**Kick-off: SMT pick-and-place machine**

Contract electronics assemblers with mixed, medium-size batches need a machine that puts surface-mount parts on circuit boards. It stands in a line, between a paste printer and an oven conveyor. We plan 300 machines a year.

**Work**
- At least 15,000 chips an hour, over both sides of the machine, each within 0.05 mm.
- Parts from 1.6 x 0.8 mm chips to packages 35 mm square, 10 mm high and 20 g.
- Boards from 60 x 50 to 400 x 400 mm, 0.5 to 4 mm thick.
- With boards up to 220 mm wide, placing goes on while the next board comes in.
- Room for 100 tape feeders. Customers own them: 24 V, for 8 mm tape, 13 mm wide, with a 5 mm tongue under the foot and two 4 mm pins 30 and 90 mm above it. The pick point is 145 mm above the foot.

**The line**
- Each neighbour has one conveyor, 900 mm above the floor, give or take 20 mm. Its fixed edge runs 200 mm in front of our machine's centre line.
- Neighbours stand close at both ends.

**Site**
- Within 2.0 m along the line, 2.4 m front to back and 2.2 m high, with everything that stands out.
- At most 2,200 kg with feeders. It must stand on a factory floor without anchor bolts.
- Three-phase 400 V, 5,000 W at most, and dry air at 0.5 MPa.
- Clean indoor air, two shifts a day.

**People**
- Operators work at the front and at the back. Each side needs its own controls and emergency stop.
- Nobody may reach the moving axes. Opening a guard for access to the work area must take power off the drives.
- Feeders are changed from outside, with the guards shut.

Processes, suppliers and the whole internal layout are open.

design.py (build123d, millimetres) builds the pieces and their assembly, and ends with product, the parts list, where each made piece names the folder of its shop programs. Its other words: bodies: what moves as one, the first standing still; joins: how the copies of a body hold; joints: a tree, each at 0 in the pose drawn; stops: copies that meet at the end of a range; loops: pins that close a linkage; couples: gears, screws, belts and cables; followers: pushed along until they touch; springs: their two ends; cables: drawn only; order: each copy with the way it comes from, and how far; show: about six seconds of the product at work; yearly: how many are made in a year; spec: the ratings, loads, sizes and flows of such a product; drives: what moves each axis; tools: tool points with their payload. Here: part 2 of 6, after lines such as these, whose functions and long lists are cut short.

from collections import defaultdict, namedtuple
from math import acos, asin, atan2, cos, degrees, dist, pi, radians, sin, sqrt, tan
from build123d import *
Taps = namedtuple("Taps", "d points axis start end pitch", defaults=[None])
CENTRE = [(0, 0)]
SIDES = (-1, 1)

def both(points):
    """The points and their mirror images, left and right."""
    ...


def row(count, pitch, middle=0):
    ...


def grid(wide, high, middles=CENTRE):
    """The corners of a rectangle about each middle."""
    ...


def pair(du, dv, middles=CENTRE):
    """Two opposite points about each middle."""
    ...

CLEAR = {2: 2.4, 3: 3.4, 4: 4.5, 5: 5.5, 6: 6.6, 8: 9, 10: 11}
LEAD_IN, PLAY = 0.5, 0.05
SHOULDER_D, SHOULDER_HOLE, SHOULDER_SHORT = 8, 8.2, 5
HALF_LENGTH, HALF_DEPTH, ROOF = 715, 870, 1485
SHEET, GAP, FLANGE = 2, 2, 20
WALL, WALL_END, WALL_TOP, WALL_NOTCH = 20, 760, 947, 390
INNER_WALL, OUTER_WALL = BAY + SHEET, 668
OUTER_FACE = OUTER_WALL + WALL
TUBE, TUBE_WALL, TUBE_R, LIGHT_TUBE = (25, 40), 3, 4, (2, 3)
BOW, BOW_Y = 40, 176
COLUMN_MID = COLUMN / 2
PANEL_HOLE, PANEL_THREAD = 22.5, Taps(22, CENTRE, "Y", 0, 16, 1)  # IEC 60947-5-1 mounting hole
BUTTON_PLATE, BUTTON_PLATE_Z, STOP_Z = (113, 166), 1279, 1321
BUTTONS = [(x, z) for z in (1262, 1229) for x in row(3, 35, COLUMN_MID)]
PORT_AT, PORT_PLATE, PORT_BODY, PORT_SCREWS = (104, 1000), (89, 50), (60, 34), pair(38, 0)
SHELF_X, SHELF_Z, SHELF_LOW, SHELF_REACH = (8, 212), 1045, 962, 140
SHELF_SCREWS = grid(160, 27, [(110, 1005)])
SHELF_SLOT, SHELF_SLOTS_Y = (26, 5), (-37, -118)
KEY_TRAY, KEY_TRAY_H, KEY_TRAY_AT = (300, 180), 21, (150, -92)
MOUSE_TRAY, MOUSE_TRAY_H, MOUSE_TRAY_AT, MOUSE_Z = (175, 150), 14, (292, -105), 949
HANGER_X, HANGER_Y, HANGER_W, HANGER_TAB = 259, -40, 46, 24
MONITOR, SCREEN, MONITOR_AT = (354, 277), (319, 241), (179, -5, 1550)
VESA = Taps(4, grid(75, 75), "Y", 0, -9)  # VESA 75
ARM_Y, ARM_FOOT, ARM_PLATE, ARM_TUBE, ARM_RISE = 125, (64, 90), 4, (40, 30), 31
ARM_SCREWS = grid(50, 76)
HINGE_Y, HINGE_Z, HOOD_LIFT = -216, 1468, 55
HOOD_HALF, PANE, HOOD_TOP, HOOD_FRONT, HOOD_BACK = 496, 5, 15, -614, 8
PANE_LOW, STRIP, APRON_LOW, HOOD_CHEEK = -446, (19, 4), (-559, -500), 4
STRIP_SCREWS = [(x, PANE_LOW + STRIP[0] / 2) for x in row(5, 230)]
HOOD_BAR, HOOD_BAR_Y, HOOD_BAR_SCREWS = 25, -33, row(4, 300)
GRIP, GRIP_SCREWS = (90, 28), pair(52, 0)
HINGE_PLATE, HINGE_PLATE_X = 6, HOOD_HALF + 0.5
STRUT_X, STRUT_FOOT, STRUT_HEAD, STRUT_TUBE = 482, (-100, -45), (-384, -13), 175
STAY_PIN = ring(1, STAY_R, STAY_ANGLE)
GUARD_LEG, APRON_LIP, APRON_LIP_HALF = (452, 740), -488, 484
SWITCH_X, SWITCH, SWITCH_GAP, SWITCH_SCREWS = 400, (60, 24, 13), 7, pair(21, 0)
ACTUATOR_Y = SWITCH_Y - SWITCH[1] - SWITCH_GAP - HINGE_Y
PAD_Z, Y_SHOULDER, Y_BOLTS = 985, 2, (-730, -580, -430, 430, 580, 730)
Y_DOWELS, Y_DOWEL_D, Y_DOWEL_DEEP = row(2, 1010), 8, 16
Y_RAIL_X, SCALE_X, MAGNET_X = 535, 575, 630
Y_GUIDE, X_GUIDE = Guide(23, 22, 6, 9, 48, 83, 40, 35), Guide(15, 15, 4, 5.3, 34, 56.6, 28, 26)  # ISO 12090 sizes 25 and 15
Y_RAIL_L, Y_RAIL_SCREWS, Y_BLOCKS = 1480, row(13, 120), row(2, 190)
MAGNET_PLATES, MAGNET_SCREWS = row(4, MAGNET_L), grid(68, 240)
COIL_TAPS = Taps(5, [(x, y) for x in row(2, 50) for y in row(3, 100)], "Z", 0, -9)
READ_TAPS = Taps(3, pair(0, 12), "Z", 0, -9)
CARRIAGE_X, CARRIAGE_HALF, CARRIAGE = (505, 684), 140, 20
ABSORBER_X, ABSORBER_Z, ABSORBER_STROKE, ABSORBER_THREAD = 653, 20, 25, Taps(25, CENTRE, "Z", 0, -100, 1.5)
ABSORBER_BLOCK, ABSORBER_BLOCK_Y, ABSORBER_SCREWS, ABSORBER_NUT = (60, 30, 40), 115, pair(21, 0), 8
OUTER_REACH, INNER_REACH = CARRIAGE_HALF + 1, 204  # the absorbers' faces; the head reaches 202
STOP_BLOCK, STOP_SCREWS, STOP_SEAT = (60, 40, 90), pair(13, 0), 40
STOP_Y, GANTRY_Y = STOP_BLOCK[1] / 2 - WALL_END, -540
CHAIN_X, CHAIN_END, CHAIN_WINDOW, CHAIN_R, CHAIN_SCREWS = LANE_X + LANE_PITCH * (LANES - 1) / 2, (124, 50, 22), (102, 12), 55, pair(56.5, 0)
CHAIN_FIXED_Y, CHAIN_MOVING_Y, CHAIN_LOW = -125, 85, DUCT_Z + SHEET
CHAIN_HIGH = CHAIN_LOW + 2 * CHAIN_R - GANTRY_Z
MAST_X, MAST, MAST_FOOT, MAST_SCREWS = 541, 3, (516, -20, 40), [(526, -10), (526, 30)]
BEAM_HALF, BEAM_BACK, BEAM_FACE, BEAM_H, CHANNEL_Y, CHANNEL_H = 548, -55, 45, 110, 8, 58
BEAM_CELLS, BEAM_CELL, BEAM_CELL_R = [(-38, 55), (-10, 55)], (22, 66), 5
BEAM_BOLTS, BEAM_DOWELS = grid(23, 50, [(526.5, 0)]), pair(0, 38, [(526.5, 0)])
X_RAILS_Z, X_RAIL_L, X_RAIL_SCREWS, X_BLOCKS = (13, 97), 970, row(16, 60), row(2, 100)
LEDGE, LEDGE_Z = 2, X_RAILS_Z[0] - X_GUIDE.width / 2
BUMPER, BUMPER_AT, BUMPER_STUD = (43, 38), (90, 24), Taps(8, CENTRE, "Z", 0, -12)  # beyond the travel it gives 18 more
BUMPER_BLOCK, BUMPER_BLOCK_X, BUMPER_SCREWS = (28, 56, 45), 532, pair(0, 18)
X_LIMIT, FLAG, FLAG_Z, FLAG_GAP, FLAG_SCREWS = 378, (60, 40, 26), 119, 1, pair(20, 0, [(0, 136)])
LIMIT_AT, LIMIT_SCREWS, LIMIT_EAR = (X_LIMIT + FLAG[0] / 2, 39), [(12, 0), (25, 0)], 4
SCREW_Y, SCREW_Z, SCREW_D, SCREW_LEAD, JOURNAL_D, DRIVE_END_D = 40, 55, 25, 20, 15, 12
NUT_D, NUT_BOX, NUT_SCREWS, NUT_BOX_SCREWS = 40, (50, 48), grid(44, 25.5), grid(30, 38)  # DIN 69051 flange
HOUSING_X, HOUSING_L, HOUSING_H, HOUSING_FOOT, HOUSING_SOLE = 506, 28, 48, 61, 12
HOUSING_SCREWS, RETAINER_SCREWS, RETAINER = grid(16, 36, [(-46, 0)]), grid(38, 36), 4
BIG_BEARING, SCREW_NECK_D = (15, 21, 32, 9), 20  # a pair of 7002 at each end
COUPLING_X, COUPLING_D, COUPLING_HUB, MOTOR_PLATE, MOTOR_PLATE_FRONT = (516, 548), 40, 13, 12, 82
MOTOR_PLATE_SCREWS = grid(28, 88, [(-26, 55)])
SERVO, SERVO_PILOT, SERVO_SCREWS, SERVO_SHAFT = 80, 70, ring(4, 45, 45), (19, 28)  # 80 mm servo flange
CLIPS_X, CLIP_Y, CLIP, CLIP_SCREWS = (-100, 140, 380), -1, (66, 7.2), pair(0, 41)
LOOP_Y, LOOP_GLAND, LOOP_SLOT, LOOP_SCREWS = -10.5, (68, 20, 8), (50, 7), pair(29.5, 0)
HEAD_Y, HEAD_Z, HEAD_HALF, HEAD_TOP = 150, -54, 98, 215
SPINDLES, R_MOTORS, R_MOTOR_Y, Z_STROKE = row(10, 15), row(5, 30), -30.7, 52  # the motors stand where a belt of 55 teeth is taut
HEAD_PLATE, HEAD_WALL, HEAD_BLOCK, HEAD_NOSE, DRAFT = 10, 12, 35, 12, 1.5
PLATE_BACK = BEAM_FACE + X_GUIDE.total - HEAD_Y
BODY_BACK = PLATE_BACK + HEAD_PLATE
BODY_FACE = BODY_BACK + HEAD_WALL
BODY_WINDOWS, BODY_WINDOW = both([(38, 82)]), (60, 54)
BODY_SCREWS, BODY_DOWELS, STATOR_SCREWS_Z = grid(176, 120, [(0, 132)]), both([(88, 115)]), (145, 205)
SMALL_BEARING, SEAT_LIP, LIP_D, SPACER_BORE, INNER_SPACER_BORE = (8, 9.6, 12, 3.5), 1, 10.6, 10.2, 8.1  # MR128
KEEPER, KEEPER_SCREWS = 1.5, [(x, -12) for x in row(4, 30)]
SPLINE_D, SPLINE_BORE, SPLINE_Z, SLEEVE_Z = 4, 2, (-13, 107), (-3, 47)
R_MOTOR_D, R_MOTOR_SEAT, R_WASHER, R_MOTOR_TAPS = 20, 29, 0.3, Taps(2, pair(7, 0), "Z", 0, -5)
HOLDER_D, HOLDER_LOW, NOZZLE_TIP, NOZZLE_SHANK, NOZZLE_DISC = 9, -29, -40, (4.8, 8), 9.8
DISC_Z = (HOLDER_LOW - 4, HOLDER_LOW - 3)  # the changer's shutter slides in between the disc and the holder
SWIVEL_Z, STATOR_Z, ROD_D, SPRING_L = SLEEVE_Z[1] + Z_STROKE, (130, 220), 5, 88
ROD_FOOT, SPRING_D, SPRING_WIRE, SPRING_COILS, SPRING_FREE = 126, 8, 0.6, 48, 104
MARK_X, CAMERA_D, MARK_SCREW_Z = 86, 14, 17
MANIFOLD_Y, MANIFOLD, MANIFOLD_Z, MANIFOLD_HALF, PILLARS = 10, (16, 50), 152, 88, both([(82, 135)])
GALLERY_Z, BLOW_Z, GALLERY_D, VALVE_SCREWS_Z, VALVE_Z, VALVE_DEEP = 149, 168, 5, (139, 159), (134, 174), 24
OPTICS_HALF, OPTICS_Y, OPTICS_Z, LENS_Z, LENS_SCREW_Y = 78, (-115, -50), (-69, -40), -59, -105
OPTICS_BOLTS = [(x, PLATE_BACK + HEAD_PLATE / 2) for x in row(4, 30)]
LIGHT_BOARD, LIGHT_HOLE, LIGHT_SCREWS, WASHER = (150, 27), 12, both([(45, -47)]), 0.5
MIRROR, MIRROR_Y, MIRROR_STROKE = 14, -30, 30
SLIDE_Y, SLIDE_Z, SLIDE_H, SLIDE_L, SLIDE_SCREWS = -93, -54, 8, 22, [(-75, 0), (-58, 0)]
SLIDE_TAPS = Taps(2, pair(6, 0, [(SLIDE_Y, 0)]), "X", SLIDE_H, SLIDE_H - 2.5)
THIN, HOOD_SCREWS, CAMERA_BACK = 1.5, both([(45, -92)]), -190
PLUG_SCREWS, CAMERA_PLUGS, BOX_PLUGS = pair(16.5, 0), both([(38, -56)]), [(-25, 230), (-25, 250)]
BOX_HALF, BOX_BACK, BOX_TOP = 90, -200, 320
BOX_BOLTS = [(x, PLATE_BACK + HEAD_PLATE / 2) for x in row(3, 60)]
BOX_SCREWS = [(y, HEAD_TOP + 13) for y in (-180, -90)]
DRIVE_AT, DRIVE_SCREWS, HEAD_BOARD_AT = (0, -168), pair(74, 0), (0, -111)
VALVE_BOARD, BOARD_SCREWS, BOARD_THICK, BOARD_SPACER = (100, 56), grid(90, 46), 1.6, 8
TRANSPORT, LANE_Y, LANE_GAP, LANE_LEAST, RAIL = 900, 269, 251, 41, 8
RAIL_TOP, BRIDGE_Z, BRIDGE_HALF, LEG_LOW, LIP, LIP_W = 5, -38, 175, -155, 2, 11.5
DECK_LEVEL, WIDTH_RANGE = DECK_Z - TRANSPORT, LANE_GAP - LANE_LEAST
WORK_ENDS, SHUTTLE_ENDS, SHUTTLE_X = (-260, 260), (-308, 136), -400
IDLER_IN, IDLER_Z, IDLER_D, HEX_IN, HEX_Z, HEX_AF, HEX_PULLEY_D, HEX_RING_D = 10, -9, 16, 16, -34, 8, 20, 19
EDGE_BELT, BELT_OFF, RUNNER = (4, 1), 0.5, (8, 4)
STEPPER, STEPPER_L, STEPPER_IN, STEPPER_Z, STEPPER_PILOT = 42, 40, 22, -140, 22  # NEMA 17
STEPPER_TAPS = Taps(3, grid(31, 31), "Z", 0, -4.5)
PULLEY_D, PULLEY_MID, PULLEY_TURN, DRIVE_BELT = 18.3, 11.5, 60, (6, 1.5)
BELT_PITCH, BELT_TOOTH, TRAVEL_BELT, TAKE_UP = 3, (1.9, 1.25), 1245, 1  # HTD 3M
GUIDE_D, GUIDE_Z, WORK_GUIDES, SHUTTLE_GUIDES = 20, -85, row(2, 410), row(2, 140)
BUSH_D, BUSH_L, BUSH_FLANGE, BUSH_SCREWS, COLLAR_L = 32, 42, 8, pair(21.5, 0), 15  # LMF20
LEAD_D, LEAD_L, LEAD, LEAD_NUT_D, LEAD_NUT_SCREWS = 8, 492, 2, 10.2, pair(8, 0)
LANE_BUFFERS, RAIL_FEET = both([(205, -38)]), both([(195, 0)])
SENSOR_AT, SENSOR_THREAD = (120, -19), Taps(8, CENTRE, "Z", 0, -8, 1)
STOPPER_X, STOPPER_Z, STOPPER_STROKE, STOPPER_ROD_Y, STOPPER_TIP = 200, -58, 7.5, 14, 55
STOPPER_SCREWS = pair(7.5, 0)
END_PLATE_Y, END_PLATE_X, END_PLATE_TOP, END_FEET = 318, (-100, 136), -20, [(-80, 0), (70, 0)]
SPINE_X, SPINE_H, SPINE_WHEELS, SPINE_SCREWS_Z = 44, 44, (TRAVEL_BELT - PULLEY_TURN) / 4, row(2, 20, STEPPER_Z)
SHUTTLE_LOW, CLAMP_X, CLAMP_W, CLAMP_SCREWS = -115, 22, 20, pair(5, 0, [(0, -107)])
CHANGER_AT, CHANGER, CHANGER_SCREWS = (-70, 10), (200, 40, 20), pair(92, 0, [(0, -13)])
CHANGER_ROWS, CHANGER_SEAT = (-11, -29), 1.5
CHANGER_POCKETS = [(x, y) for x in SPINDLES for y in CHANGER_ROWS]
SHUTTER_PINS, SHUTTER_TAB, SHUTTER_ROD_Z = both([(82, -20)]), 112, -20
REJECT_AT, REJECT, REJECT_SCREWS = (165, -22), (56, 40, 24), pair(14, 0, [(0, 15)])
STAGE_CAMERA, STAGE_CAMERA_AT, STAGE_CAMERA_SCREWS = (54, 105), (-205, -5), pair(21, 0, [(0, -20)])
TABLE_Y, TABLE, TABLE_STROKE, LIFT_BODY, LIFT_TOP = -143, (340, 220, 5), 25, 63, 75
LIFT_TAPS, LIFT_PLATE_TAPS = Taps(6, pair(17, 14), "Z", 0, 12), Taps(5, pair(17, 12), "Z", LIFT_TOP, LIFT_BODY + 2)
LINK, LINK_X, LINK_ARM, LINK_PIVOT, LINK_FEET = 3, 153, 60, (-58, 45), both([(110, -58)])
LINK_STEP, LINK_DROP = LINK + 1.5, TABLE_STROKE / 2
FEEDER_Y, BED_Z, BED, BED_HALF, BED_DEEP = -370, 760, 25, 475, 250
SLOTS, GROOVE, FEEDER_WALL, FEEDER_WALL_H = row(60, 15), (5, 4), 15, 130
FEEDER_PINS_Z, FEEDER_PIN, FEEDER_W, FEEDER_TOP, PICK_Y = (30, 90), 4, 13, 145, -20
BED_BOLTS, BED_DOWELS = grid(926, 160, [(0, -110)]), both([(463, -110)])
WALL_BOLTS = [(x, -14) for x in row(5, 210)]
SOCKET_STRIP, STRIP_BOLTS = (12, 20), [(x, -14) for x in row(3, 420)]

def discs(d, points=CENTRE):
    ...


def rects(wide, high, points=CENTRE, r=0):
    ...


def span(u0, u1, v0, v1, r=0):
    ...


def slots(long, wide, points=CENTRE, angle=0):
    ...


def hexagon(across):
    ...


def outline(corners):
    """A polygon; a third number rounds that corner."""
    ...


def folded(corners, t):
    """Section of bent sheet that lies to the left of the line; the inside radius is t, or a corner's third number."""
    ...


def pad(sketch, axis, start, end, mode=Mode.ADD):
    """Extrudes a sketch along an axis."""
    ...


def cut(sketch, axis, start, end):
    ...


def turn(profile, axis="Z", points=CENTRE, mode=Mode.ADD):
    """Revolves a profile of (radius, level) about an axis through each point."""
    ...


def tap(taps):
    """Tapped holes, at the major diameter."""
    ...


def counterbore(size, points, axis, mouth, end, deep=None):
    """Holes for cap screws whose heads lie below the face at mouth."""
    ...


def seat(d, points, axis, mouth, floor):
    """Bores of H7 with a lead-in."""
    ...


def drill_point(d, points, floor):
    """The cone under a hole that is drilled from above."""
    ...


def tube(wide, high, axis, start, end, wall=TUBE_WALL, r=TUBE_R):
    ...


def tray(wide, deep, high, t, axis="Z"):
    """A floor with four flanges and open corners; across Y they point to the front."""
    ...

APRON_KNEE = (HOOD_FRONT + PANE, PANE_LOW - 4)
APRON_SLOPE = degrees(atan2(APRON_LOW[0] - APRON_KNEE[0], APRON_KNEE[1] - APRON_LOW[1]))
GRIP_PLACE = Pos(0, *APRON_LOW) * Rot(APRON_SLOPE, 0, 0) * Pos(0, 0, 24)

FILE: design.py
def make_hood_apron():
    """Its lip reaches back to the guard bar, and carries the switch's actuator."""
    corners, short = [(APRON_KNEE[0], PANE_LOW + 28), APRON_KNEE], (APRON_LOW[0] - 2 * tan(radians(APRON_SLOPE)), APRON_LOW[1] + 2)
    with BuildPart() as part:
        pad(folded([*corners, short], SHEET), "X", -HOOD_HALF, HOOD_HALF)
        pad(folded([*corners, APRON_LOW, (APRON_LIP, APRON_LOW[1])], SHEET), "X", -APRON_LIP_HALF, APRON_LIP_HALF)
        tap(Taps(4, [(SWITCH_X + u, ACTUATOR_Y) for u, _ in SWITCH_SCREWS], "Z", APRON_LOW[1], APRON_LOW[1] + SHEET))
        cut(discs(CLEAR[4], STRIP_SCREWS), "Y", APRON_KNEE[0], APRON_KNEE[0] + SHEET)
        slope = Plane(GRIP_PLACE * Plane.XZ.location)
        extrude(slope * rects(*GRIP, r=3), 2 * SHEET, both=True, mode=Mode.SUBTRACT)
        extrude(slope * discs(CLEAR[3], GRIP_SCREWS), 2 * SHEET, both=True, mode=Mode.SUBTRACT)
    return part.part


def make_hood_bar():
    with BuildPart() as part:
        tube(HOOD_BAR, HOOD_BAR, "X", HOOD_CHEEK - HOOD_HALF, HOOD_HALF - HOOD_CHEEK, *LIGHT_TUBE)
        tap(Taps(4, [(x, 0) for x in HOOD_BAR_SCREWS], "Z", 0, HOOD_BAR))
    return part.part


def make_glazing_strip():
    """Clamps the pane's lower edge to the apron."""
    with BuildPart() as part:
        pad(span(-HOOD_HALF, HOOD_HALF, PANE_LOW, PANE_LOW + STRIP[0]), "Y", HOOD_FRONT - STRIP[1], HOOD_FRONT)
        tap(Taps(4, STRIP_SCREWS, "Y", HOOD_FRONT - STRIP[1], HOOD_FRONT))
    return part.part


def make_hinge_plate():
    back, (y, z) = -BOW_Y - BOW / 2 - HINGE_Y, STRUT_FOOT
    with BuildPart() as part:
        pad(outline([(back, 10), (-14, 10, 8), (y - 14, z + 8, 8), (y - 14, z - 12, 8), (y + 14, z - 12, 8), (back, -22)]), "X", 0, HINGE_PLATE)
        tap(Taps(6, CENTRE + STAY_PIN + [STRUT_FOOT], "X", 0, HINGE_PLATE))
    return part.part


# ---------------------------------------------------------------- consoles

def make_button_plate():
    with BuildPart() as part:
        pad(rects(*BUTTON_PLATE, [(COLUMN_MID, BUTTON_PLATE_Z)], r=8), "Y", 0, -SHEET)
        cut(discs(PANEL_HOLE, BUTTONS + [(COLUMN_MID, STOP_Z)]), "Y", 0, -SHEET)
    return part.part


def make_shelf_bracket():
    left, right = SHELF_X
    with BuildPart() as part:
        pad(folded([(right, -SHELF_REACH), (right, 0), (left, 0), (left, -SHELF_REACH)], SHEET), "Z", SHELF_LOW, SHELF_Z)
        cut(outline([(-25, SHELF_LOW), (-SHELF_REACH, SHELF_LOW), (-SHELF_REACH, SHELF_Z - 15)]), "X", left, right)
        cut(rects(PORT_PLATE[0] + 4, PORT_PLATE[1] + 4, [PORT_AT], r=3), "Y", 0, -SHEET)
        cut(discs(CLEAR[4], SHELF_SCREWS), "Y", 0, -SHEET)
        cut(slots(*SHELF_SLOT, [(y, SHELF_Z - 8) for y in SHELF_SLOTS_Y]), "X", left, right)
    return part.part


def make_keyboard_tray():
    with BuildPart() as part:
        tray(*KEY_TRAY, KEY_TRAY_H, SHEET)
        cut(slots(*SHELF_SLOT, [(SHELF_SLOTS_Y[0] - KEY_TRAY_AT[1], 13)]), "X", -KEY_TRAY[0] / 2, KEY_TRAY[0] / 2)
        cut(discs(14, [(-45, KEY_TRAY[1] / 2 - 20)]), "Z", 0, SHEET)  # for the lead
    return part.part


def make_mouse_hanger():
    high = SHELF_Z - MOUSE_Z - SHEET
    with BuildPart() as part:
        pad(folded([(-HANGER_TAB, 0), (0, 0), (0, high), (-HANGER_TAB, high)], SHEET), "X", -HANGER_W / 2, HANGER_W / 2)
    return part.part


def make_mouse_tray():
    with BuildPart() as part:
        tray(*MOUSE_TRAY, MOUSE_TRAY_H, SHEET)
    return part.part


ARM_REACH = ARM_Y - MONITOR_AT[1] - ARM_PLATE
ARM_L = ARM_REACH / cos(radians(ARM_RISE))


def make_arm_foot():
    with BuildPart() as part:
        pad(rects(ARM_FOOT[0], ARM_FOOT[1] + 14, [(0, 12)], r=6), "Z", 0, ARM_PLATE)
        cut(discs(PANEL_HOLE), "Z", 0, ARM_PLATE)
        cut(discs(CLEAR[4], [(u, v + 15) for u, v in ARM_SCREWS]), "Z", 0, ARM_PLATE)
    return part.part


def make_arm_strut():
    """Along Y, mitred to stand on the foot and to hold the VESA plate upright."""
    reach, rise = ARM_TUBE[1], tan(radians(ARM_RISE))
    with BuildPart() as part:
        tube(*ARM_TUBE, "Y", -ARM_L - 2 * reach, 2 * reach, *LIGHT_TUBE)
        pad(outline([(reach / rise, reach), (-reach / rise, -reach), (reach * rise - ARM_L, -reach), (-reach * rise - ARM_L, reach)]), "X", -reach, reach, Mode.INTERSECT)
    return part.part


def make_vesa_plate():
    with BuildPart() as part:
        pad(rects(95, 95, r=8), "Y", 0, ARM_PLATE)
        cut(discs(CLEAR[4], VESA.points), "Y", 0, ARM_PLATE)
        cut(discs(PANEL_HOLE, [(0, ROOF + ARM_PLATE + ARM_REACH * tan(radians(ARM_RISE)) - MONITOR_AT[2])]), "Y", 0, ARM_PLATE)
    return part.part


# ---------------------------------------------------------------- Y and X axes

Y_BOLT_SEAT = -10
STOP_BOLTS = [(ABSORBER_X + u, side * STOP_Y) for side in SIDES for u, _ in STOP_SCREWS]


def make_y_beam():
    """Rail, scale and magnets lie on one milled pad; the rail bears against the shoulder."""
    low, shoulder = WALL_TOP - PAD_Z, Y_RAIL_X - Y_GUIDE.width / 2
    with BuildPart() as part:
        pad(outline([(INNER_WALL, low), (OUTER_FACE, low), (OUTER_FACE, 0), (shoulder, 0), (shoulder, Y_SHOULDER), (INNER_WALL, Y_SHOULDER)]), "Y", -WALL_END, WALL_END)
        counterbore(8, [(x + WALL / 2, y) for x in (INNER_WALL, OUTER_WALL) for y in Y_BOLTS], "Z", Y_SHOULDER, low, Y_SHOULDER - Y_BOLT_SEAT)
        seat(Y_DOWEL_D, [(INNER_WALL + WALL / 2, y) for y in Y_DOWELS], "Z", Y_SHOULDER, low)
        tap(Taps(6, [(Y_RAIL_X, y) for y in Y_RAIL_SCREWS], "Z", 0, -17))
        tap(Taps(8, STOP_BOLTS, "Z", 0, -20))
        tap(Taps(5, [(MAGNET_X + u, y + v) for y in MAGNET_PLATES for u, v in MAGNET_SCREWS], "Z", 0, -14))
    return part.part


def make_stop_block():
    wide, long, high = STOP_BLOCK
    with BuildPart() as part:
        pad(rects(wide, long), "Z", 0, high)
        counterbore(8, STOP_SCREWS, "Z", high, 0, high - STOP_SEAT)
    return part.part


Y_BLOCK_SCREWS = grid(Y_GUIDE.pattern, Y_GUIDE.pattern, [(Y_RAIL_X, y) for y in Y_BLOCKS])
COIL_SCREWS = [(MAGNET_X + u, v) for u, v in COIL_TAPS.points]
READ_SCREWS = [(SCALE_X, v) for _, v in READ_TAPS.points]


def make_y_carriage():
    with BuildPart() as part:
        pad(span(*CARRIAGE_X, -CARRIAGE_HALF, CARRIAGE_HALF, r=6), "Z", 0, -CARRIAGE)
        for size, points in ((6, Y_BLOCK_SCREWS), (5, COIL_SCREWS), (3, READ_SCREWS)):
            counterbore(size, points, "Z", 0, -CARRIAGE)
        counterbore(6, BEAM_BOLTS, "Z", -CARRIAGE, 0)
        seat(6, BEAM_DOWELS, "Z", 0, -10)
        cut(discs(18, pair(0, 50, [(MAGNET_X, 0)])), "Z", 0, -CARRIAGE)  # for the coil's and the read head's leads
        tap(Taps(8, [(ABSORBER_X + u, side * ABSORBER_BLOCK_Y) for side in SIDES for u, _ in ABSORBER_SCREWS], "Z", 0, -CARRIAGE))
        tap(Taps(10, [(BUMPER_BLOCK_X, side * BUMPER_AT[0] + v) for side in SIDES for _, v in BUMPER_SCREWS], "Z", 0, -CARRIAGE))
    return part.part


ABSORBER_TAP = Taps(ABSORBER_THREAD.d, [(0, ABSORBER_Z)], "Y", -ABSORBER_BLOCK[1] / 2, ABSORBER_BLOCK[1] / 2, ABSORBER_THREAD.pitch)
STRIKER_THREAD = ABSORBER_THREAD._replace(start=ABSORBER_BLOCK_Y + ABSORBER_BLOCK[1] / 2 + 2 * ABSORBER_NUT - INNER_REACH)


def make_absorber_block():
    wide, long, high = ABSORBER_BLOCK
    with BuildPart() as part:
        pad(rects(wide, long), "Z", 0, high)
        tap(ABSORBER_TAP)
        cut(discs(CLEAR[8], ABSORBER_SCREWS), "Z", 0, high)
    return part.part


def make_striker():
    """The other gantry's absorber meets its face before the heads can touch."""
    r, neck, end = STRIKER_THREAD.d / 2, 11, STRIKER_THREAD.end
    with BuildPart() as part:
        turn([(0, 0), (neck - 1, 0), (neck, -1), (neck, STRIKER_THREAD.start), (r, STRIKER_THREAD.start), (r, end + 1.5), (r - 1.5, end), (0, end)])
    return part.part


def make_bumper_block():
    long, wide, high = BUMPER_BLOCK
    with BuildPart() as part:
        pad(rects(long, wide), "Z", 0, high)
        cut(discs(CLEAR[10], BUMPER_SCREWS), "Z", 0, high)
        tap(Taps(BUMPER_STUD.d, [(0, BUMPER_AT[1])], "X", -long / 2, long / 2))
    return part.part


def make_chain_mast():
    """Stands on the beam's end and carries the moving end of the energy chain."""
    (toe, back, front), tip, half = MAST_FOOT, CHAIN_X + CHAIN_END[0] / 2, CHAIN_END[1] / 2
    near, far = CHAIN_MOVING_Y - half, CHAIN_MOVING_Y + half
    with BuildPart() as part:
        pad(folded([(toe, BEAM_H), (MAST_X, BEAM_H), (MAST_X, CHAIN_HIGH - MAST), (tip, CHAIN_HIGH - MAST)], MAST), "Y", back, far)
        knee, neck = BEAM_H + 15, CHAIN_HIGH - 15
        pad(outline([(back, BEAM_H), (front, BEAM_H), (front, knee), (far, CHAIN_HIGH - 90), (far, CHAIN_HIGH), (near, CHAIN_HIGH), (near, neck), (back, knee + 60)]), "X", toe, tip, Mode.INTERSECT)
        cut(discs(CLEAR[5], MAST_SCREWS), "Z", BEAM_H, BEAM_H + MAST)
        tap(Taps(4, [(CHAIN_X + u, CHAIN_MOVING_Y) for u, _ in CHAIN_SCREWS], "Z", CHAIN_HIGH, CHAIN_HIGH - MAST))
    return part.part


def make_limit_flag():
    """Passes over a limit sensor 4 before the head meets its bumper."""
    (long, reach, high), back = FLAG, BEAM_FACE + X_GUIDE.total
    with BuildPart() as part:
        pad(folded([(back - reach, FLAG_Z), (back, FLAG_Z), (back, FLAG_Z + high)], SHEET), "X", -long / 2, long / 2)
        cut(discs(CLEAR[4], FLAG_SCREWS), "Y", back - SHEET, back)
    return part.part


def beam_section(stock=0):
    """Two closed cells behind the channel in which the ball screw lies."""
    face, low, high = BEAM_FACE + stock, SCREW_Z - CHANNEL_H / 2, SCREW_Z + CHANNEL_H / 2
    return [(BEAM_BACK, 0, 2), (face, 0), (face, low), (CHANNEL_Y, low, 2), (CHANNEL_Y, high, 2), (face, high), (face, BEAM_H), (BEAM_BACK, BEAM_H, 2)]


HOUSING_BOLTS = both([(HOUSING_X + u, SCREW_Z + v) for u, v in HOUSING_SCREWS])
LIMIT_BOLTS = both([(LIMIT_AT[0] + u, LIMIT_AT[1]) for u, _ in LIMIT_SCREWS])


def make_x_beam():
    with BuildPart() as part:
        pad(outline(beam_section()), "X", -BEAM_HALF, BEAM_HALF)
        pad(span(BEAM_FACE, BEAM_FACE + LEDGE, 0, LEDGE_Z), "X", -BEAM_HALF, BEAM_HALF)  # the lower rail bears on it
        cut(rects(*BEAM_CELL, BEAM_CELLS, BEAM_CELL_R), "X", -BEAM_HALF, BEAM_HALF)
        tap(Taps(4, [(x, z) for x in X_RAIL_SCREWS for z in X_RAILS_Z], "Y", BEAM_FACE, BEAM_FACE - 14))
        tap(Taps(3, LIMIT_BOLTS, "Z", BEAM_H, BEAM_H - 9))
        tap(Taps(5, MAST_SCREWS, "Z", BEAM_H, BEAM_H - 13))
        tap(Taps(5, HOUSING_BOLTS, "Y", CHANNEL_Y, BEAM_CELLS[1][0]))
        tap(Taps(6, both(BEAM_BOLTS), "Z", 0, 16))
        seat(6, both(BEAM_DOWELS), "Z", 0, 12)
        tap(Taps(6, MOTOR_PLATE_SCREWS, "X", BEAM_HALF, BEAM_HALF - 17))
        tap(Taps(4, [(x, CLIP_Y + v) for x in CLIPS_X for _, v in CLIP_SCREWS], "Z", BEAM_H, BEAM_H - 12))
    return part.part


def make_bearing_housing():
    """About the screw's axis, with its open end at x = 0."""
    back = CHANNEL_Y - SCREW_Y
    with BuildPart() as part:
        pad(outline([(0, back), (0, 28), (-HOUSING_L, 28), (-HOUSING_L, back + HOUSING_SOLE), (-HOUSING_FOOT, back + HOUSING_SOLE), (-HOUSING_FOOT, back)]), "Z", -HOUSING_H / 2, HOUSING_H / 2)
        seat(BIG_BEARING[2], CENTRE, "X", 0, -2 * BIG_BEARING[3])
        cut(discs(25), "X", 0, -HOUSING_L)
        cut(discs(CLEAR[5], HOUSING_SCREWS), "Y", back, back + HOUSING_SOLE)
        tap(Taps(4, RETAINER_SCREWS, "X", 0, -12))
    return part.part


def make_bearing_retainer():
    with BuildPart() as part:
        pad(rects(50, HOUSING_H, r=4), "X", 0, RETAINER)
        cut(discs(27), "X", 0, RETAINER)
        cut(discs(CLEAR[4], RETAINER_SCREWS), "X", 0, RETAINER)
    return part.part


def make_nut_housing():
    face, (long, high) = BEAM_FACE + X_GUIDE.total - SCREW_Y, NUT_BOX
    with BuildPart() as part:
        pad(span(-27, face, -high / 2, high / 2), "X", -long / 2, long / 2)
        seat(NUT_D, CENTRE, "X", -long / 2, long / 2)
        tap(Taps(5, NUT_SCREWS, "X", -long / 2, 14 - long / 2))
        tap(Taps(5, NUT_BOX_SCREWS, "Y", face, face - 14))
    return part.part


def make_motor_plate():
    with BuildPart() as part:
        pad(span(BEAM_BACK, MOTOR_PLATE_FRONT, 0.5, BEAM_H, r=4), "X", 0, MOTOR_PLATE)
        seat(SERVO_PILOT, [(SCREW_Y, SCREW_Z)], "X", MOTOR_PLATE, 0)
        cut(discs(CLEAR[6], MOTOR_PLATE_SCREWS), "X", 0, MOTOR_PLATE)
        tap(Taps(6, [(SCREW_Y + u, SCREW_Z + v) for u, v in SERVO_SCREWS], "X", 0, MOTOR_PLATE))
    return part.part


def make_cable_clip():
    """Holds the flat loop down on the beam."""
    half, high, end = CLIP[0] / 2, CLIP[1], CLIP_SCREWS[1][1] + 5
    with BuildPart() as part:
        pad(folded([(-end, 0), (-half, 0), (-half, high), (half, high), (half, 0), (end, 0)], 1), "X", -10, 10)
        cut(discs(CLEAR[4], CLIP_SCREWS), "Z", 0, 1)
    return part.part


# ---------------------------------------------------------------- head

X_BLOCK_SCREWS = grid(X_GUIDE.pattern, X_GUIDE.pattern, [(x, z - HEAD_Z) for x in X_BLOCKS for z in X_RAILS_Z])
NUT_BOLTS = [(u, SCREW_Z - HEAD_Z + v) for u, v in NUT_BOX_SCREWS]
STATOR_SCREWS = [(x, z) for x in SPINDLES for z in STATOR_SCREWS_Z]
SPINDLE_ROW = [(x, 0) for x in SPINDLES]
R_MOTOR_ROW = [(x, R_MOTOR_Y) for x in R_MOTORS]
LENS_ROW = [(x, LENS_Z) for x in R_MOTORS]


def make_head_plate():
    with BuildPart() as part:
        pad(span(-HEAD_HALF, HEAD_HALF, OPTICS_Z[1], HEAD_TOP, r=3), "Y", PLATE_BACK, BODY_BACK)
        cut(rects(70, 56, both([(44, 12)]), r=10), "Y", PLATE_BACK, BODY_BACK)
        counterbore(4, X_BLOCK_SCREWS, "Y", BODY_BACK, PLATE_BACK)
        counterbore(5, NUT_BOLTS, "Y", BODY_BACK, PLATE_BACK)
        tap(Taps(5, BODY_SCREWS, "Y", BODY_BACK, PLATE_BACK))
        seat(5, BODY_DOWELS, "Y", BODY_BACK, PLATE_BACK)
        tap(Taps(4, OPTICS_BOLTS, "Z", OPTICS_Z[1], OPTICS_Z[1] + 13))
        tap(Taps(4, BOX_BOLTS, "Z", HEAD_TOP, HEAD_TOP - 12))
        tap(Taps(4, [(x, z - HEAD_Z) for x, z in FLAG_SCREWS], "Y", BODY_BACK, PLATE_BACK))
    return part.part


def head_casting(stock=0):
    """Wall and spindle block, drawn from the back face; stock lies on the faces that are machined."""
    back = Plane.XZ.offset(stock - BODY_BACK)
    half = HEAD_HALF + stock * tan(radians(DRAFT))
    low = -stock - 3
    for top, front in ((HEAD_TOP + half - HEAD_HALF, BODY_FACE), (HEAD_BLOCK - low, HEAD_NOSE)):
        extrude(back * span(-half, half, low, top, r=3), front - BODY_BACK + 2 * stock, dir=(0, 1, 0), taper=DRAFT)


def body_windows(stock=0):
    grow = 2 * stock * tan(radians(DRAFT))
    for place in BODY_WINDOWS:
        mouth = Plane.XZ.offset(-BODY_FACE - stock) * rects(BODY_WINDOW[0] + grow, BODY_WINDOW[1] + grow, [place], r=12 + grow / 2)
        extrude(mouth, HEAD_WALL + 2 * stock, taper=DRAFT, mode=Mode.SUBTRACT)


def make_head_body():
    with BuildPart() as part:
        head_casting()
        pad(outline([(BODY_BACK, 0), (HEAD_NOSE, 0), (HEAD_NOSE, HEAD_BLOCK), (BODY_FACE, HEAD_BLOCK), (BODY_FACE, HEAD_TOP), (BODY_BACK, HEAD_TOP)]), "X", -HEAD_HALF, HEAD_HALF, Mode.INTERSECT)
        body_windows()
        seat(SMALL_BEARING[2], SPINDLE_ROW, "Z", 0, HEAD_BLOCK - SEAT_LIP)
        cut(discs(LIP_D, SPINDLE_ROW), "Z", 0, HEAD_BLOCK)
        cut(discs(R_MOTOR_D + 1, R_MOTOR_ROW), "Z", 0, R_MOTOR_SEAT)
        cut(discs(8.5, R_MOTOR_ROW), "Z", 0, HEAD_BLOCK)
        cut(discs(CLEAR[3], [(x + u, y) for x, y in R_MOTOR_ROW for u, _ in R_MOTOR_TAPS.points]), "Z", 0, HEAD_BLOCK)  # each motor shifts 0.5 either way to tension its belt
        seat(CAMERA_D, both([(MARK_X, 0)]), "Z", 0, HEAD_BLOCK)
        tap(Taps(4, both([(MARK_X, MARK_SCREW_Z)]), "Y", HEAD_NOSE, 0))
        tap(Taps(3, KEEPER_SCREWS, "Z", 0, 10))
        counterbore(3, STATOR_SCREWS, "Y", BODY_BACK, BODY_FACE)
        cut(discs(CLEAR[5], BODY_SCREWS), "Y", BODY_BACK, BODY_FACE)
        seat(5, BODY_DOWELS, "Y", BODY_BACK, BODY_FACE)
        tap(Taps(4, PILLARS, "Y", BODY_FACE, BODY_BACK))
    return part.part


def spacer(bore, outside):
    long = HEAD_BLOCK - SEAT_LIP - 2 * SMALL_BEARING[3]
    turn([(bore / 2, 0), (outside / 2, 0), (outside / 2, long), (bore / 2, long)])


def make_bearing_spacer():
    with BuildPart() as part:
        spacer(SPACER_BORE, SMALL_BEARING[2] - 2 * PLAY)
    return part.part


def make_inner_spacer():
    """The pulley clamps both inner rings on it, so that its force does not go through the balls."""
    with BuildPart() as part:
        spacer(INNER_SPACER_BORE, SMALL_BEARING[1])
    return part.part


def make_bearing_keeper():
    with BuildPart() as part:
        pad(span(SPINDLES[0] - 7.5, SPINDLES[-1] + 7.5, -17, 9, r=2), "Z", 0, -KEEPER)
        cut(discs(LIP_D, SPINDLE_ROW), "Z", 0, -KEEPER)
        cut(discs(CLEAR[3], KEEPER_SCREWS), "Z", 0, -KEEPER)
    return part.part


def make_nozzle_holder():
    r, top = HOLDER_D / 2, SLEEVE_Z[0]
    with BuildPart() as part:
        turn([(0, HOLDER_LOW), (r - 0.3, HOLDER_LOW), (r, HOLDER_LOW + 0.3), (r, top - 0.3), (r - 0.3, top), (0, top)])
        seat(NOZZLE_SHANK[0], CENTRE, "Z", HOLDER_LOW, HOLDER_LOW + HOLDER_SEAT)
        tap(HOLDER_TAP)
        cut(discs(SPLINE_BORE), "Z", HOLDER_LOW, top)
        for side in SIDES:
            cut(span(side * (DETENT_X - DETENT_WIRE / 2), side * HOLDER_D, *row(2, DETENT_SLOT, DETENT_Z)), "Y", -r, r)
    return part.part


O_RING, O_RING_Z, O_GROOVE = (3, 1), HOLDER_LOW + 5.5, (3.1, 1.3)
HOLDER_SEAT, HOLDER_TAP = NOZZLE_SHANK[1], Taps(SPLINE_D, CENTRE, "Z", SLEEVE_Z[0], SPLINE_Z[0] - 2.5)
NOZZLE_BORE, NOZZLE_THROAT = 1.8, 3.5
NOZZLES = {  # outside and bore of the tip
    "Fine nozzle": (0.75, 0.4),
    "Small nozzle": (1.3, 0.65),
    "Nozzle": (2.2, 1.4),  # 1206 chips and small packages
    "Large nozzle": (6, 4),  # holds 1 N, for parts up to the rated 20 g
}
HEAD_NOZZLES = ["Nozzle"] * 2 + ["Large nozzle"] + ["Small nozzle"] * 3 + ["Fine nozzle"] * 4
SPARE_NOZZLES = ["Large nozzle"] * 2 + ["Nozzle"] * 3 + ["Small nozzle"] * 3 + ["Fine nozzle"] * 2
DETENT_X, DETENT_Z, DETENT_WIRE, DETENT_SLOT, NOTCH_ROOT = 2.3, HOLDER_LOW + 2.7, 0.5, 0.6, 1.65
DETENT_BACK, DETENT_FRONT, DETENT_R, DETENT_TOE, DETENT_TOE_L = -5, 4.2, 1, 45, 1.2


def make_nozzle(name):
    """An O-ring seals the shank; the holder's clip lies in its two notches, draws it up to the seat's floor and keeps it from turning."""
    shank, top, disc = NOZZLE_SHANK[0] / 2 - PLAY / 2, HOLDER_LOW + NOZZLE_SHANK[1], NOZZLE_DISC / 2
    groove, (low, high), (end, bore) = O_GROOVE[0] / 2, row(2, O_GROOVE[1], O_RING_Z), NOZZLES[name]
    neck, floor = max(2, end / 2), DETENT_Z - DETENT_SLOT / 2
    cone = [(end / 2, NOZZLE_TIP + 1.5), (neck, NOZZLE_TIP + 5)] if end / 2 < neck else []
    with BuildPart() as part:
        turn([(0, NOZZLE_TIP), (end / 2, NOZZLE_TIP), *cone, (neck, DISC_Z[0]), (disc, DISC_Z[0]), (disc, DISC_Z[1]), (shank, DISC_Z[1]),
              (shank, low), (groove, low), (groove, high), (shank, high), (shank, top - 0.3), (shank - 0.3, top), (0, top)])
        cut(discs(NOZZLE_BORE), "Z", top, NOZZLE_TIP + NOZZLE_THROAT)
        drill_point(NOZZLE_BORE, CENTRE, NOZZLE_TIP + NOZZLE_THROAT)
        cut(discs(bore), "Z", NOZZLE_TIP + NOZZLE_THROAT, NOZZLE_TIP)
        for side in SIDES:
            cut(outline([(side * NOTCH_ROOT, floor), (side * (NOTCH_ROOT + 1), floor), (side * (NOTCH_ROOT + 1), floor + 1)][::side]), "Y", -shank, shank)
    return part.part


def make_nozzle_clip():
    """A hairpin of spring wire; its toes keep it in the holder's slots."""
    toe, bend = radians(DETENT_TOE), DETENT_FRONT + DETENT_R * tan(radians(DETENT_TOE) / 2)
    half = [(DETENT_X, DETENT_BACK), (DETENT_X, bend), (DETENT_X - DETENT_TOE_L * sin(toe), bend + DETENT_TOE_L * cos(toe))]
    with BuildPart() as part:
        with BuildLine(Plane.XY.offset(DETENT_Z)) as wire:
            FilletPolyline([(-x, y) for x, y in half[::-1]] + half, radius=DETENT_R)
        with BuildSketch(Plane(wire.wire() @ 0, z_dir=wire.wire() % 0)):
            Circle(DETENT_WIRE / 2)
        sweep(path=wire.wire())
    return part.part


def make_lift_spring():
    with BuildPart() as part:
        turn([(SPRING_D / 2 - SPRING_WIRE, 0), (SPRING_D / 2, 0), (SPRING_D / 2, SPRING_L), (SPRING_D / 2 - SPRING_WIRE, SPRING_L)])
    return part.part


VALVE_SCREWS = [(x, z) for x in SPINDLES for z in VALVE_SCREWS_Z]
GALLERIES = [(MANIFOLD_Y + MANIFOLD[0] / 2, z) for z in (GALLERY_Z, BLOW_Z)]


def make_manifold():
    """Each valve joins its spindle to the vacuum gallery or to the blow gallery above it."""
    front, middle = MANIFOLD_Y + MANIFOLD[0], MANIFOLD_Y + MANIFOLD[0] / 2
    with BuildPart() as part:
        pad(rects(*MANIFOLD, [(middle, MANIFOLD_Z)]), "X", -MANIFOLD_HALF, MANIFOLD_HALF)
        cut(discs(GALLERY_D, GALLERIES), "X", -MANIFOLD_HALF, MANIFOLD_HALF)
        cut(discs(2.5, [(x, z) for x in SPINDLES for _, z in GALLERIES]), "Y", front, middle)
        tap(Taps(2, VALVE_SCREWS, "Y", front, front - 8))
        cut(discs(CLEAR[4], PILLARS), "Y", MANIFOLD_Y, front)
        for side in SIDES:
            tap(Taps(6, GALLERIES, "X", side * MANIFOLD_HALF, side * (MANIFOLD_HALF - 10)))
    return part.part


def make_camera_block():
    (back, front), (low, high) = OPTICS_Y, OPTICS_Z
    with BuildPart() as part:
        pad(span(-OPTICS_HALF, OPTICS_HALF, back, front), "Z", low, high)
        seat(CAMERA_D, LENS_ROW, "Y", back, front)
        counterbore(4, OPTICS_BOLTS, "Z", low, high, 8)
        tap(Taps(3, [(x, LENS_SCREW_Y) for x in R_MOTORS], "Z", high, LENS_Z))
        tap(Taps(3, HOOD_SCREWS, "Z", high, high - 9))
        tap(Taps(3, LIGHT_SCREWS, "Y", front, front - 9))
        for side in SIDES:
            tap(Taps(2, [(y, SLIDE_Z) for y, _ in SLIDE_SCREWS], "X", side * OPTICS_HALF, side * (OPTICS_HALF - 7)))
    return part.part


def make_light_board():
    """Four LEDs round each lens; y from the lens row."""
    with BuildPart() as part:
        pad(rects(*LIGHT_BOARD, [(0, LIGHT_BOARD[1] / 2 + OPTICS_Z[0] - LENS_Z + 0.5)]), "Z", 0, BOARD_THICK)
        cut(discs(LIGHT_HOLE, [(x, 0) for x in R_MOTORS]), "Z", 0, BOARD_THICK)
        cut(discs(3.2, [(x, z - LENS_Z) for x, z in LIGHT_SCREWS]), "Z", 0, BOARD_THICK)
    return part.part


def make_valve_board():
    with BuildPart() as part:
        pad(rects(*VALVE_BOARD), "Z", 0, BOARD_THICK)
        cut(discs(3.2, BOARD_SCREWS), "Z", 0, BOARD_THICK)
    return part.part


YOKE_X, YOKE_FLOOR = OPTICS_HALF + SLIDE_H + SHEET, LENS_Z - MIRROR / 2
YOKE_SCREWS = [(y, SLIDE_Z + z) for y, z in SLIDE_TAPS.points]


def make_mirror_yoke():
    low, top = YOKE_FLOOR - SHEET, SLIDE_Z + 11
    with BuildPart() as part:
        pad(folded([(-YOKE_X, top), (-YOKE_X, low), (YOKE_X, low), (YOKE_X, top)], SHEET), "Y", MIRROR_Y - 9, MIRROR_Y + 9)
        for side in SIDES:
            pad(span(SLIDE_Y - 10, MIRROR_Y, low + 2.5 * SHEET, top), "X", side * (YOKE_X - SHEET), side * YOKE_X)
        cut(discs(CLEAR[2], YOKE_SCREWS), "X", -YOKE_X, YOKE_X)
    return part.part


def plug_holes(places, face):
    cut(rects(25, 10, places, r=1), "Y", face, face + THIN)
    tap(Taps(3, [(x + u, z) for x, z in places for u, _ in PLUG_SCREWS], "Y", face, face + THIN))

def make_camera_cover():
    top = OPTICS_Z[1] + THIN
    with BuildPart() as part:
        pad(folded([(HOOD_SCREWS[0][1] + 8, top), (CAMERA_BACK, top), (CAMERA_BACK, OPTICS_Z[0] + 1)], THIN), "X", 2 - OPTICS_HALF, OPTICS_HALF - 2)
        cut(discs(CLEAR[3], HOOD_SCREWS), "Z", top, OPTICS_Z[1])
        plug_holes(CAMERA_PLUGS, CAMERA_BACK)
    return part.part


def make_head_shelf():
    half = BOX_HALF - THIN
    with BuildPart() as part:
        pad(folded([(-half, HEAD_TOP + FLANGE), (-half, HEAD_TOP), (half, HEAD_TOP), (half, HEAD_TOP + FLANGE)], SHEET), "Y", BOX_BACK + 4, BODY_BACK)
        cut(discs(CLEAR[4], BOX_BOLTS), "Z", HEAD_TOP, HEAD_TOP + SHEET)
        tap(Taps(4, [(DRIVE_AT[0] + u, DRIVE_AT[1]) for u, _ in DRIVE_SCREWS], "Z", HEAD_TOP, HEAD_TOP + SHEET))
        tap(Taps(3, [(HEAD_BOARD_AT[0] + u, HEAD_BOARD_AT[1] + v) for u, v in BOARD_SCREWS], "Z", HEAD_TOP, HEAD_TOP + SHEET))
        tap(Taps(3, BOX_SCREWS, "X", -half, half))
    return part.part


LOOP_Z = BOX_TOP - 18
GLAND_SCREWS = [(LOOP_Y - HEAD_Y + u, LOOP_Z) for u, _ in LOOP_SCREWS]


def make_head_cover():
    low, edge = HEAD_TOP + 2 * SHEET, 2.5 * THIN
    with BuildPart() as part:
        pad(folded([(BOX_HALF, low), (BOX_HALF, BOX_TOP), (-BOX_HALF, BOX_TOP), (-BOX_HALF, low)], THIN), "Y", BOX_BACK + edge, BODY_BACK)
        pad(folded([(BODY_BACK, BOX_TOP), (BOX_BACK, BOX_TOP), (BOX_BACK, low)], THIN), "X", edge - BOX_HALF, BOX_HALF - edge)
        cut(slots(40, 5, [(x, BOX_TOP - 32) for x in row(10, 15)], angle=90), "Y", BOX_BACK, BOX_BACK + THIN)
        plug_holes(BOX_PLUGS, BOX_BACK)
        cut(rects(LOOP_SLOT[0] + 2, 12, [(LOOP_Y - HEAD_Y, LOOP_Z)], r=3), "X", -BOX_HALF, 0)
        tap(Taps(3, GLAND_SCREWS, "X", -BOX_HALF, 0))
        cut(discs(CLEAR[3], BOX_SCREWS), "X", -BOX_HALF, BOX_HALF)
    return part.part


# ---------------------------------------------------------------- conveyor

def idlers(ends):
    return [(ends[0] + IDLER_IN, IDLER_Z), (ends[1] - IDLER_IN, IDLER_Z)]


def hex_at(ends):
    return ends[1] - HEX_IN, HEX_Z


def stepper_at(ends):
    return ends[1] - STEPPER_IN, STEPPER_Z


def sensor_at(ends):
    return sum(ends) / 2 + SENSOR_AT[0], SENSOR_AT[1]


def lip_screws(ends):
    return row(4, (ends[1] - ends[0] - 50) / 3, sum(ends) / 2)


def runner_screws(ends):
    return [(x, -EDGE_BELT[1] - RUNNER[0] / 2) for x in row(2, ends[1] - ends[0] - 150, sum(ends) / 2)]


def rail_holes(ends):
    """What every conveyor rail has: idlers, drive pulley, belt runner, lip and board sensor."""
    tap(Taps(4, idlers(ends), "Y", 0, -RAIL))
    seat(HEX_RING_D, [hex_at(ends)], "Y", 0, -RAIL)
    tap(Taps(3, runner_screws(ends), "Y", 0, -RAIL))
    tap(Taps(3, [(x, -RAIL / 2) for x in lip_screws(ends)], "Z", RAIL_TOP, RAIL_TOP - 8))
    tap(Taps(SENSOR_THREAD.d, [sensor_at(ends)], "Y", 0, -RAIL))


def stepper_holes(place, axis, start, end, belt_angle=None):
    """A stepper that drives a belt slides along it in slots, to tension it."""
    screws = [(place[0] + u, place[1] + v) for u, v in STEPPER_TAPS.points]
    if belt_angle is None:
        cut(discs(STEPPER_PILOT + 0.1, [place]), axis, start, end)
        cut(discs(CLEAR[3], screws), axis, start, end)
    else:
        cut(discs(STEPPER_PILOT + 2 * TAKE_UP, [place]), axis, start, end)
        cut(slots(CLEAR[3] + 2 * TAKE_UP, CLEAR[3], screws, belt_angle), axis, start, end)


def bush_holes(guides):
    seat(BUSH_D, [(x, GUIDE_Z) for x in guides], "Y", 0, -RAIL)
    tap(Taps(5, [(x + u, GUIDE_Z) for x in guides for u, _ in BUSH_SCREWS], "Y", 0, -RAIL))


def bridge(low, arch):
    half = [(WORK_ENDS[1], RAIL_TOP), (WORK_ENDS[1], low), (BRIDGE_HALF, low), (BRIDGE_HALF, arch, 8)]
    pad(outline(half + [(-x, *rest) for x, *rest in half[::-1]]), "Y", 0, -RAIL)


SHUTTER_CYLINDER = (CHANGER_AT[0] + SHUTTER_TAB + STOPPER_TIP, CHANGER_AT[1] + SHUTTER_ROD_Z)


def make_fixed_rail():
    motor, (x, z) = stepper_at(WORK_ENDS), hex_at(WORK_ENDS)
    with BuildPart() as part:
        bridge(DECK_LEVEL, -100)
        rail_holes(WORK_ENDS)
        seat(HEX_RING_D, [(-x, z)], "Y", 0, -RAIL)
        seat(GUIDE_D, [(x, GUIDE_Z) for x in WORK_GUIDES], "Y", 0, -RAIL)
        stepper_holes(motor, "Y", 0, -RAIL, belt_angle=90)
        stepper_holes((-motor[0], motor[1]), "Y", 0, -RAIL)
        tap(Taps(3, both([(STOPPER_X + u, STOPPER_Z) for u, _ in STOPPER_SCREWS]), "Y", 0, -RAIL))
        tap(Taps(3, [(SHUTTER_CYLINDER[0], SHUTTER_CYLINDER[1] + u) for u, _ in STOPPER_SCREWS], "Y", 0, -RAIL))
        for (x, z), screws in ((CHANGER_AT, CHANGER_SCREWS), (REJECT_AT, REJECT_SCREWS), (STAGE_CAMERA_AT, STAGE_CAMERA_SCREWS)):
            tap(Taps(4, [(x + u, z + v) for u, v in screws], "Y", 0, -RAIL))
        tap(Taps(5, [(x, -RAIL / 2) for x, _ in RAIL_FEET], "Z", DECK_LEVEL, DECK_LEVEL + 15))
    return part.part


def make_moving_rail():
    (x, z), (lead, low) = hex_at(WORK_ENDS), stepper_at(WORK_ENDS)
    with BuildPart() as part:
        bridge(LEG_LOW, BRIDGE_Z)
        rail_holes(WORK_ENDS)
        bush_holes(WORK_GUIDES)
        cut(discs(13, [(-x, z), (lead, low)]), "Y", 0, -RAIL)  # the other lane's shaft and screw pass here
        cut(discs(LEAD_NUT_D + 0.1, [(-lead, low)]), "Y", 0, -RAIL)
        tap(Taps(3, [(u - lead, low) for u, _ in LEAD_NUT_SCREWS], "Y", 0, -RAIL))
        tap(Taps(6, LANE_BUFFERS, "Y", 0, -RAIL))
    return part.part


def make_shuttle_rail():
    left, right = SHUTTLE_ENDS
    with BuildPart() as part:
        pad(outline([(left, RAIL_TOP), (left, -30), (END_PLATE_X[0], SHUTTLE_LOW), (100, SHUTTLE_LOW), (right, -60), (right, RAIL_TOP)]), "Y", 0, -RAIL)
        rail_holes(SHUTTLE_ENDS)
        bush_holes(SHUTTLE_GUIDES)
        cut(discs(CLEAR[4], both([(CLAMP_X + u, z) for u, z in CLAMP_SCREWS])), "Y", 0, -RAIL)
    return part.part


def make_end_plate():
    with BuildPart() as part:
        left, right = END_PLATE_X
        pad(outline([(left, DECK_LEVEL), (right, DECK_LEVEL), (right, END_PLATE_TOP, 4), (100, END_PLATE_TOP, 4), (70, -62, 20), (left, -62, 10)]), "Y", 0, -RAIL)
        seat(HEX_RING_D, [hex_at(SHUTTLE_ENDS)], "Y", 0, -RAIL)
        seat(GUIDE_D, [(x, GUIDE_Z) for x in SHUTTLE_GUIDES], "Y", 0, -RAIL)
        stepper_holes(stepper_at(SHUTTLE_ENDS), "Y", 0, -RAIL, belt_angle=90)
        cut(discs(CLEAR[4], both([(SPINE_X - RAIL / 2, z) for z in SPINE_SCREWS_Z])), "Y", 0, -RAIL)
        tap(Taps(5, [(x, -RAIL / 2) for x, _ in END_FEET], "Z", DECK_LEVEL, DECK_LEVEL + 15))
    return part.part


def make_shuttle_spine():
    """Ties the end plates together and carries one rail's motor, belt and idler."""
    with BuildPart() as part:
        pad(rects(2 * END_PLATE_Y, SPINE_H), "X", 0, RAIL)
        stepper_holes((-SPINE_WHEELS, 0), "X", 0, RAIL, belt_angle=0)
        tap(Taps(4, [(SPINE_WHEELS, 0)], "X", 0, RAIL))
        for side in SIDES:
            tap(Taps(4, [(RAIL / 2, z - STEPPER_Z) for z in SPINE_SCREWS_Z], "Y", side * END_PLATE_Y, side * (END_PLATE_Y - 11)))
    return part.part


BELT_RUN, BELT_EDGE = STEPPER_Z + PULLEY_D / 2, RAIL + PULLEY_MID + DRIVE_BELT[0] / 2 - SPINE_X + CLAMP_X
CLAMP_GROOVES = [(y, BELT_RUN - BELT_TOOTH[1] + BELT_TOOTH[0] / 2) for y in row(13, BELT_PITCH, LANE_LEAST / 2)]


def make_belt_clamp():
    """The teeth of the belt's upper run lie in its grooves; it also keeps the two rails the least board width apart."""
    with BuildPart() as part:
        pad(span(-CLAMP_W / 2, CLAMP_W / 2, BELT_RUN - 6, -100), "Y", 0, LANE_LEAST)
        cut(span(-CLAMP_W / 2, BELT_EDGE, BELT_RUN, BELT_RUN + DRIVE_BELT[1]), "Y", 0, LANE_LEAST)
        cut(discs(BELT_TOOTH[0], CLAMP_GROOVES), "X", -CLAMP_W / 2, BELT_EDGE)
        tap(Taps(4, CLAMP_SCREWS, "Y", 0, 12))
    return part.part


def lip(ends):
    half = (ends[1] - ends[0]) / 2
    pad(outline([(-half, -RAIL), (half, -RAIL), (half, 0), (half - 12, LIP_W - RAIL), (12 - half, LIP_W - RAIL), (-half, 0)]), "Z", 0, LIP)
    cut(discs(CLEAR[3], [(x - sum(ends) / 2, -RAIL / 2) for x in lip_screws(ends)]), "Z", 0, LIP)


def make_lane_lip():
    with BuildPart() as part:
        lip(WORK_ENDS)
    return part.part


def make_shuttle_lip():
    with BuildPart() as part:
        lip(SHUTTLE_ENDS)
    return part.part


def runner(ends):
    pad(span(ends[0] + 22, ends[1] - 22, -EDGE_BELT[1] - RUNNER[0], -EDGE_BELT[1], r=2), "Y", 0, RUNNER[1])
    cut(discs(CLEAR[3], runner_screws(ends)), "Y", 0, RUNNER[1])


def make_lane_runner():
    with BuildPart() as part:
        runner(WORK_ENDS)
    return part.part


def make_shuttle_runner():
    with BuildPart() as part:
        runner(SHUTTLE_ENDS)
    return part.part


LANE_HEX, SHUTTLE_HEX = [(-face - RAIL - 16, face + RAIL + 8) for face in (LANE_Y, END_PLATE_Y)]


def make_lane_hex_shaft():
    with BuildPart() as part:
        pad(hexagon(HEX_AF), "Z", *LANE_HEX)
    return part.part


def make_shuttle_hex_shaft():
    with BuildPart() as part:
        pad(hexagon(HEX_AF), "Z", *SHUTTLE_HEX)
    return part.part


def make_support_table():
    with BuildPart() as part:
        pad(rects(*TABLE[:2], r=6), "Z", 0, TABLE[2])
        cut(discs(CLEAR[5], LIFT_PLATE_TAPS.points), "Z", 0, TABLE[2])
    return part.part


LINK_PIN = (LINK_PIVOT[0] + sqrt(LINK_ARM ** 2 - LINK_DROP ** 2), LINK_PIVOT[1] - LINK_DROP)


def make_table_carrier():
    top, low = LIFT_TOP + LINK, LINK_PIN[1] - 11
    with BuildPart() as part:
        pad(folded([(LINK_X, low), (LINK_X, top), (-LINK_X, top), (-LINK_X, low)], LINK), "Y", -25, 25)
        cut(slots(SHOULDER_HOLE + 8, SHOULDER_HOLE, [(0, LINK_PIN[1])]), "X", -LINK_X, LINK_X)
        cut(discs(CLEAR[5], LIFT_PLATE_TAPS.points), "Z", LIFT_TOP, top)
    return part.part


def make_level_yoke():
    """Its two arms rise together, which keeps the table level."""
    x = LINK_X + LINK_STEP
    with BuildPart() as part:
        pad(folded([(-x, LINK_ARM + 10), (-x, -24), (x, -24), (x, LINK_ARM + 10)], LINK), "Z", -11, 11)
        tap(Taps(6, [(0, 0), (LINK_ARM, 0)], "X", -x, x))
    return part.part


def make_yoke_bracket():
    x, (y, z) = LINK_X + 2 * LINK_STEP, LINK_PIVOT
    with BuildPart() as part:
        pad(folded([(-x, z + 12), (-x, 0), (x, 0), (x, z + 12)], LINK), "Y", y - 15, y + 15)
        cut(discs(SHOULDER_HOLE, [LINK_PIVOT]), "X", -x, x)
        cut(discs(CLEAR[5], LINK_FEET), "Z", 0, LINK)
    return part.part


def make_nozzle_changer():
    long, deep, high = CHANGER
    with BuildPart() as part:
        pad(span(-long / 2, long / 2, -deep, 0), "Z", 0, -high)
        cut(discs(NOZZLE_DISC + 0.4, CHANGER_POCKETS), "Z", 0, -CHANGER_SEAT)
        cut(discs(6.5, CHANGER_POCKETS), "Z", 0, -high)
        tap(Taps(4, SHUTTER_PINS, "Z", 0, -10))
        counterbore(4, CHANGER_SCREWS, "Y", -deep, 0, 6)
    return part.part


def make_changer_shutter():
    """Keyholes: a stroke of half a pitch locks the parked nozzles down."""
    long, deep, _ = CHANGER
    with BuildPart() as part:
        pad(folded([(4 - long / 2, 0), (SHUTTER_TAB - THIN, 0), (SHUTTER_TAB - THIN, SHUTTER_ROD_Z - 7)], THIN), "Y", 2 - deep, -2)
        cut(discs(NOZZLE_DISC + 0.6, CHANGER_POCKETS), "Z", 0, THIN)
        cut(slots(15, 5.5, [(x + 3, y) for x, y in CHANGER_POCKETS]), "Z", 0, THIN)
        cut(slots(5.2 + STOPPER_STROKE, 5.2, [(x + STOPPER_STROKE / 2, y) for x, y in SHUTTER_PINS]), "Z", 0, THIN)
        cut(discs(CLEAR[3], [(-STOPPER_ROD_Y, SHUTTER_ROD_Z)]), "X", SHUTTER_TAB - THIN, SHUTTER_TAB)
    return part.part


def make_reject_box():
    with BuildPart() as part:
        tray(*REJECT, 1)
        cut(discs(CLEAR[4], REJECT_SCREWS), "Y", -REJECT[1], REJECT[1])
    return part.part


# ---------------------------------------------------------------- feeder base

def make_feeder_bed():
    with BuildPart() as part:
        pad(span(-BED_HALF, BED_HALF, -BED_DEEP, 0), "Z", 0, -BED)
        cut(rects(GROOVE[0], BED_DEEP, [(x, -BED_DEEP / 2) for x in SLOTS]), "Z", 0, -GROOVE[1])
        counterbore(8, BED_BOLTS, "Z", 0, -BED)
        seat(6, BED_DOWELS[:1], "Z", 0, -BED)
        cut(slots(8, 6, BED_DOWELS[1:]), "Z", 0, -BED)  # the second dowel only squares the bed, which grows more than the deck
        tap(Taps(6, WALL_BOLTS, "Y", 0, -16))
        tap(Taps(4, STRIP_BOLTS, "Y", -BED_DEEP, 12 - BED_DEEP))
    return part.part


def make_feeder_wall():
    with BuildPart() as part:
        pad(span(-BED_HALF, BED_HALF, -BED, FEEDER_WALL_H, r=3), "Y", 0, FEEDER_WALL)
        seat(FEEDER_PIN, [(x, z) for x in SLOTS for z in FEEDER_PINS_Z], "Y", 0, FEEDER_WALL)
        counterbore(6, WALL_BOLTS, "Y", FEEDER_WALL, 0)
    return part.part
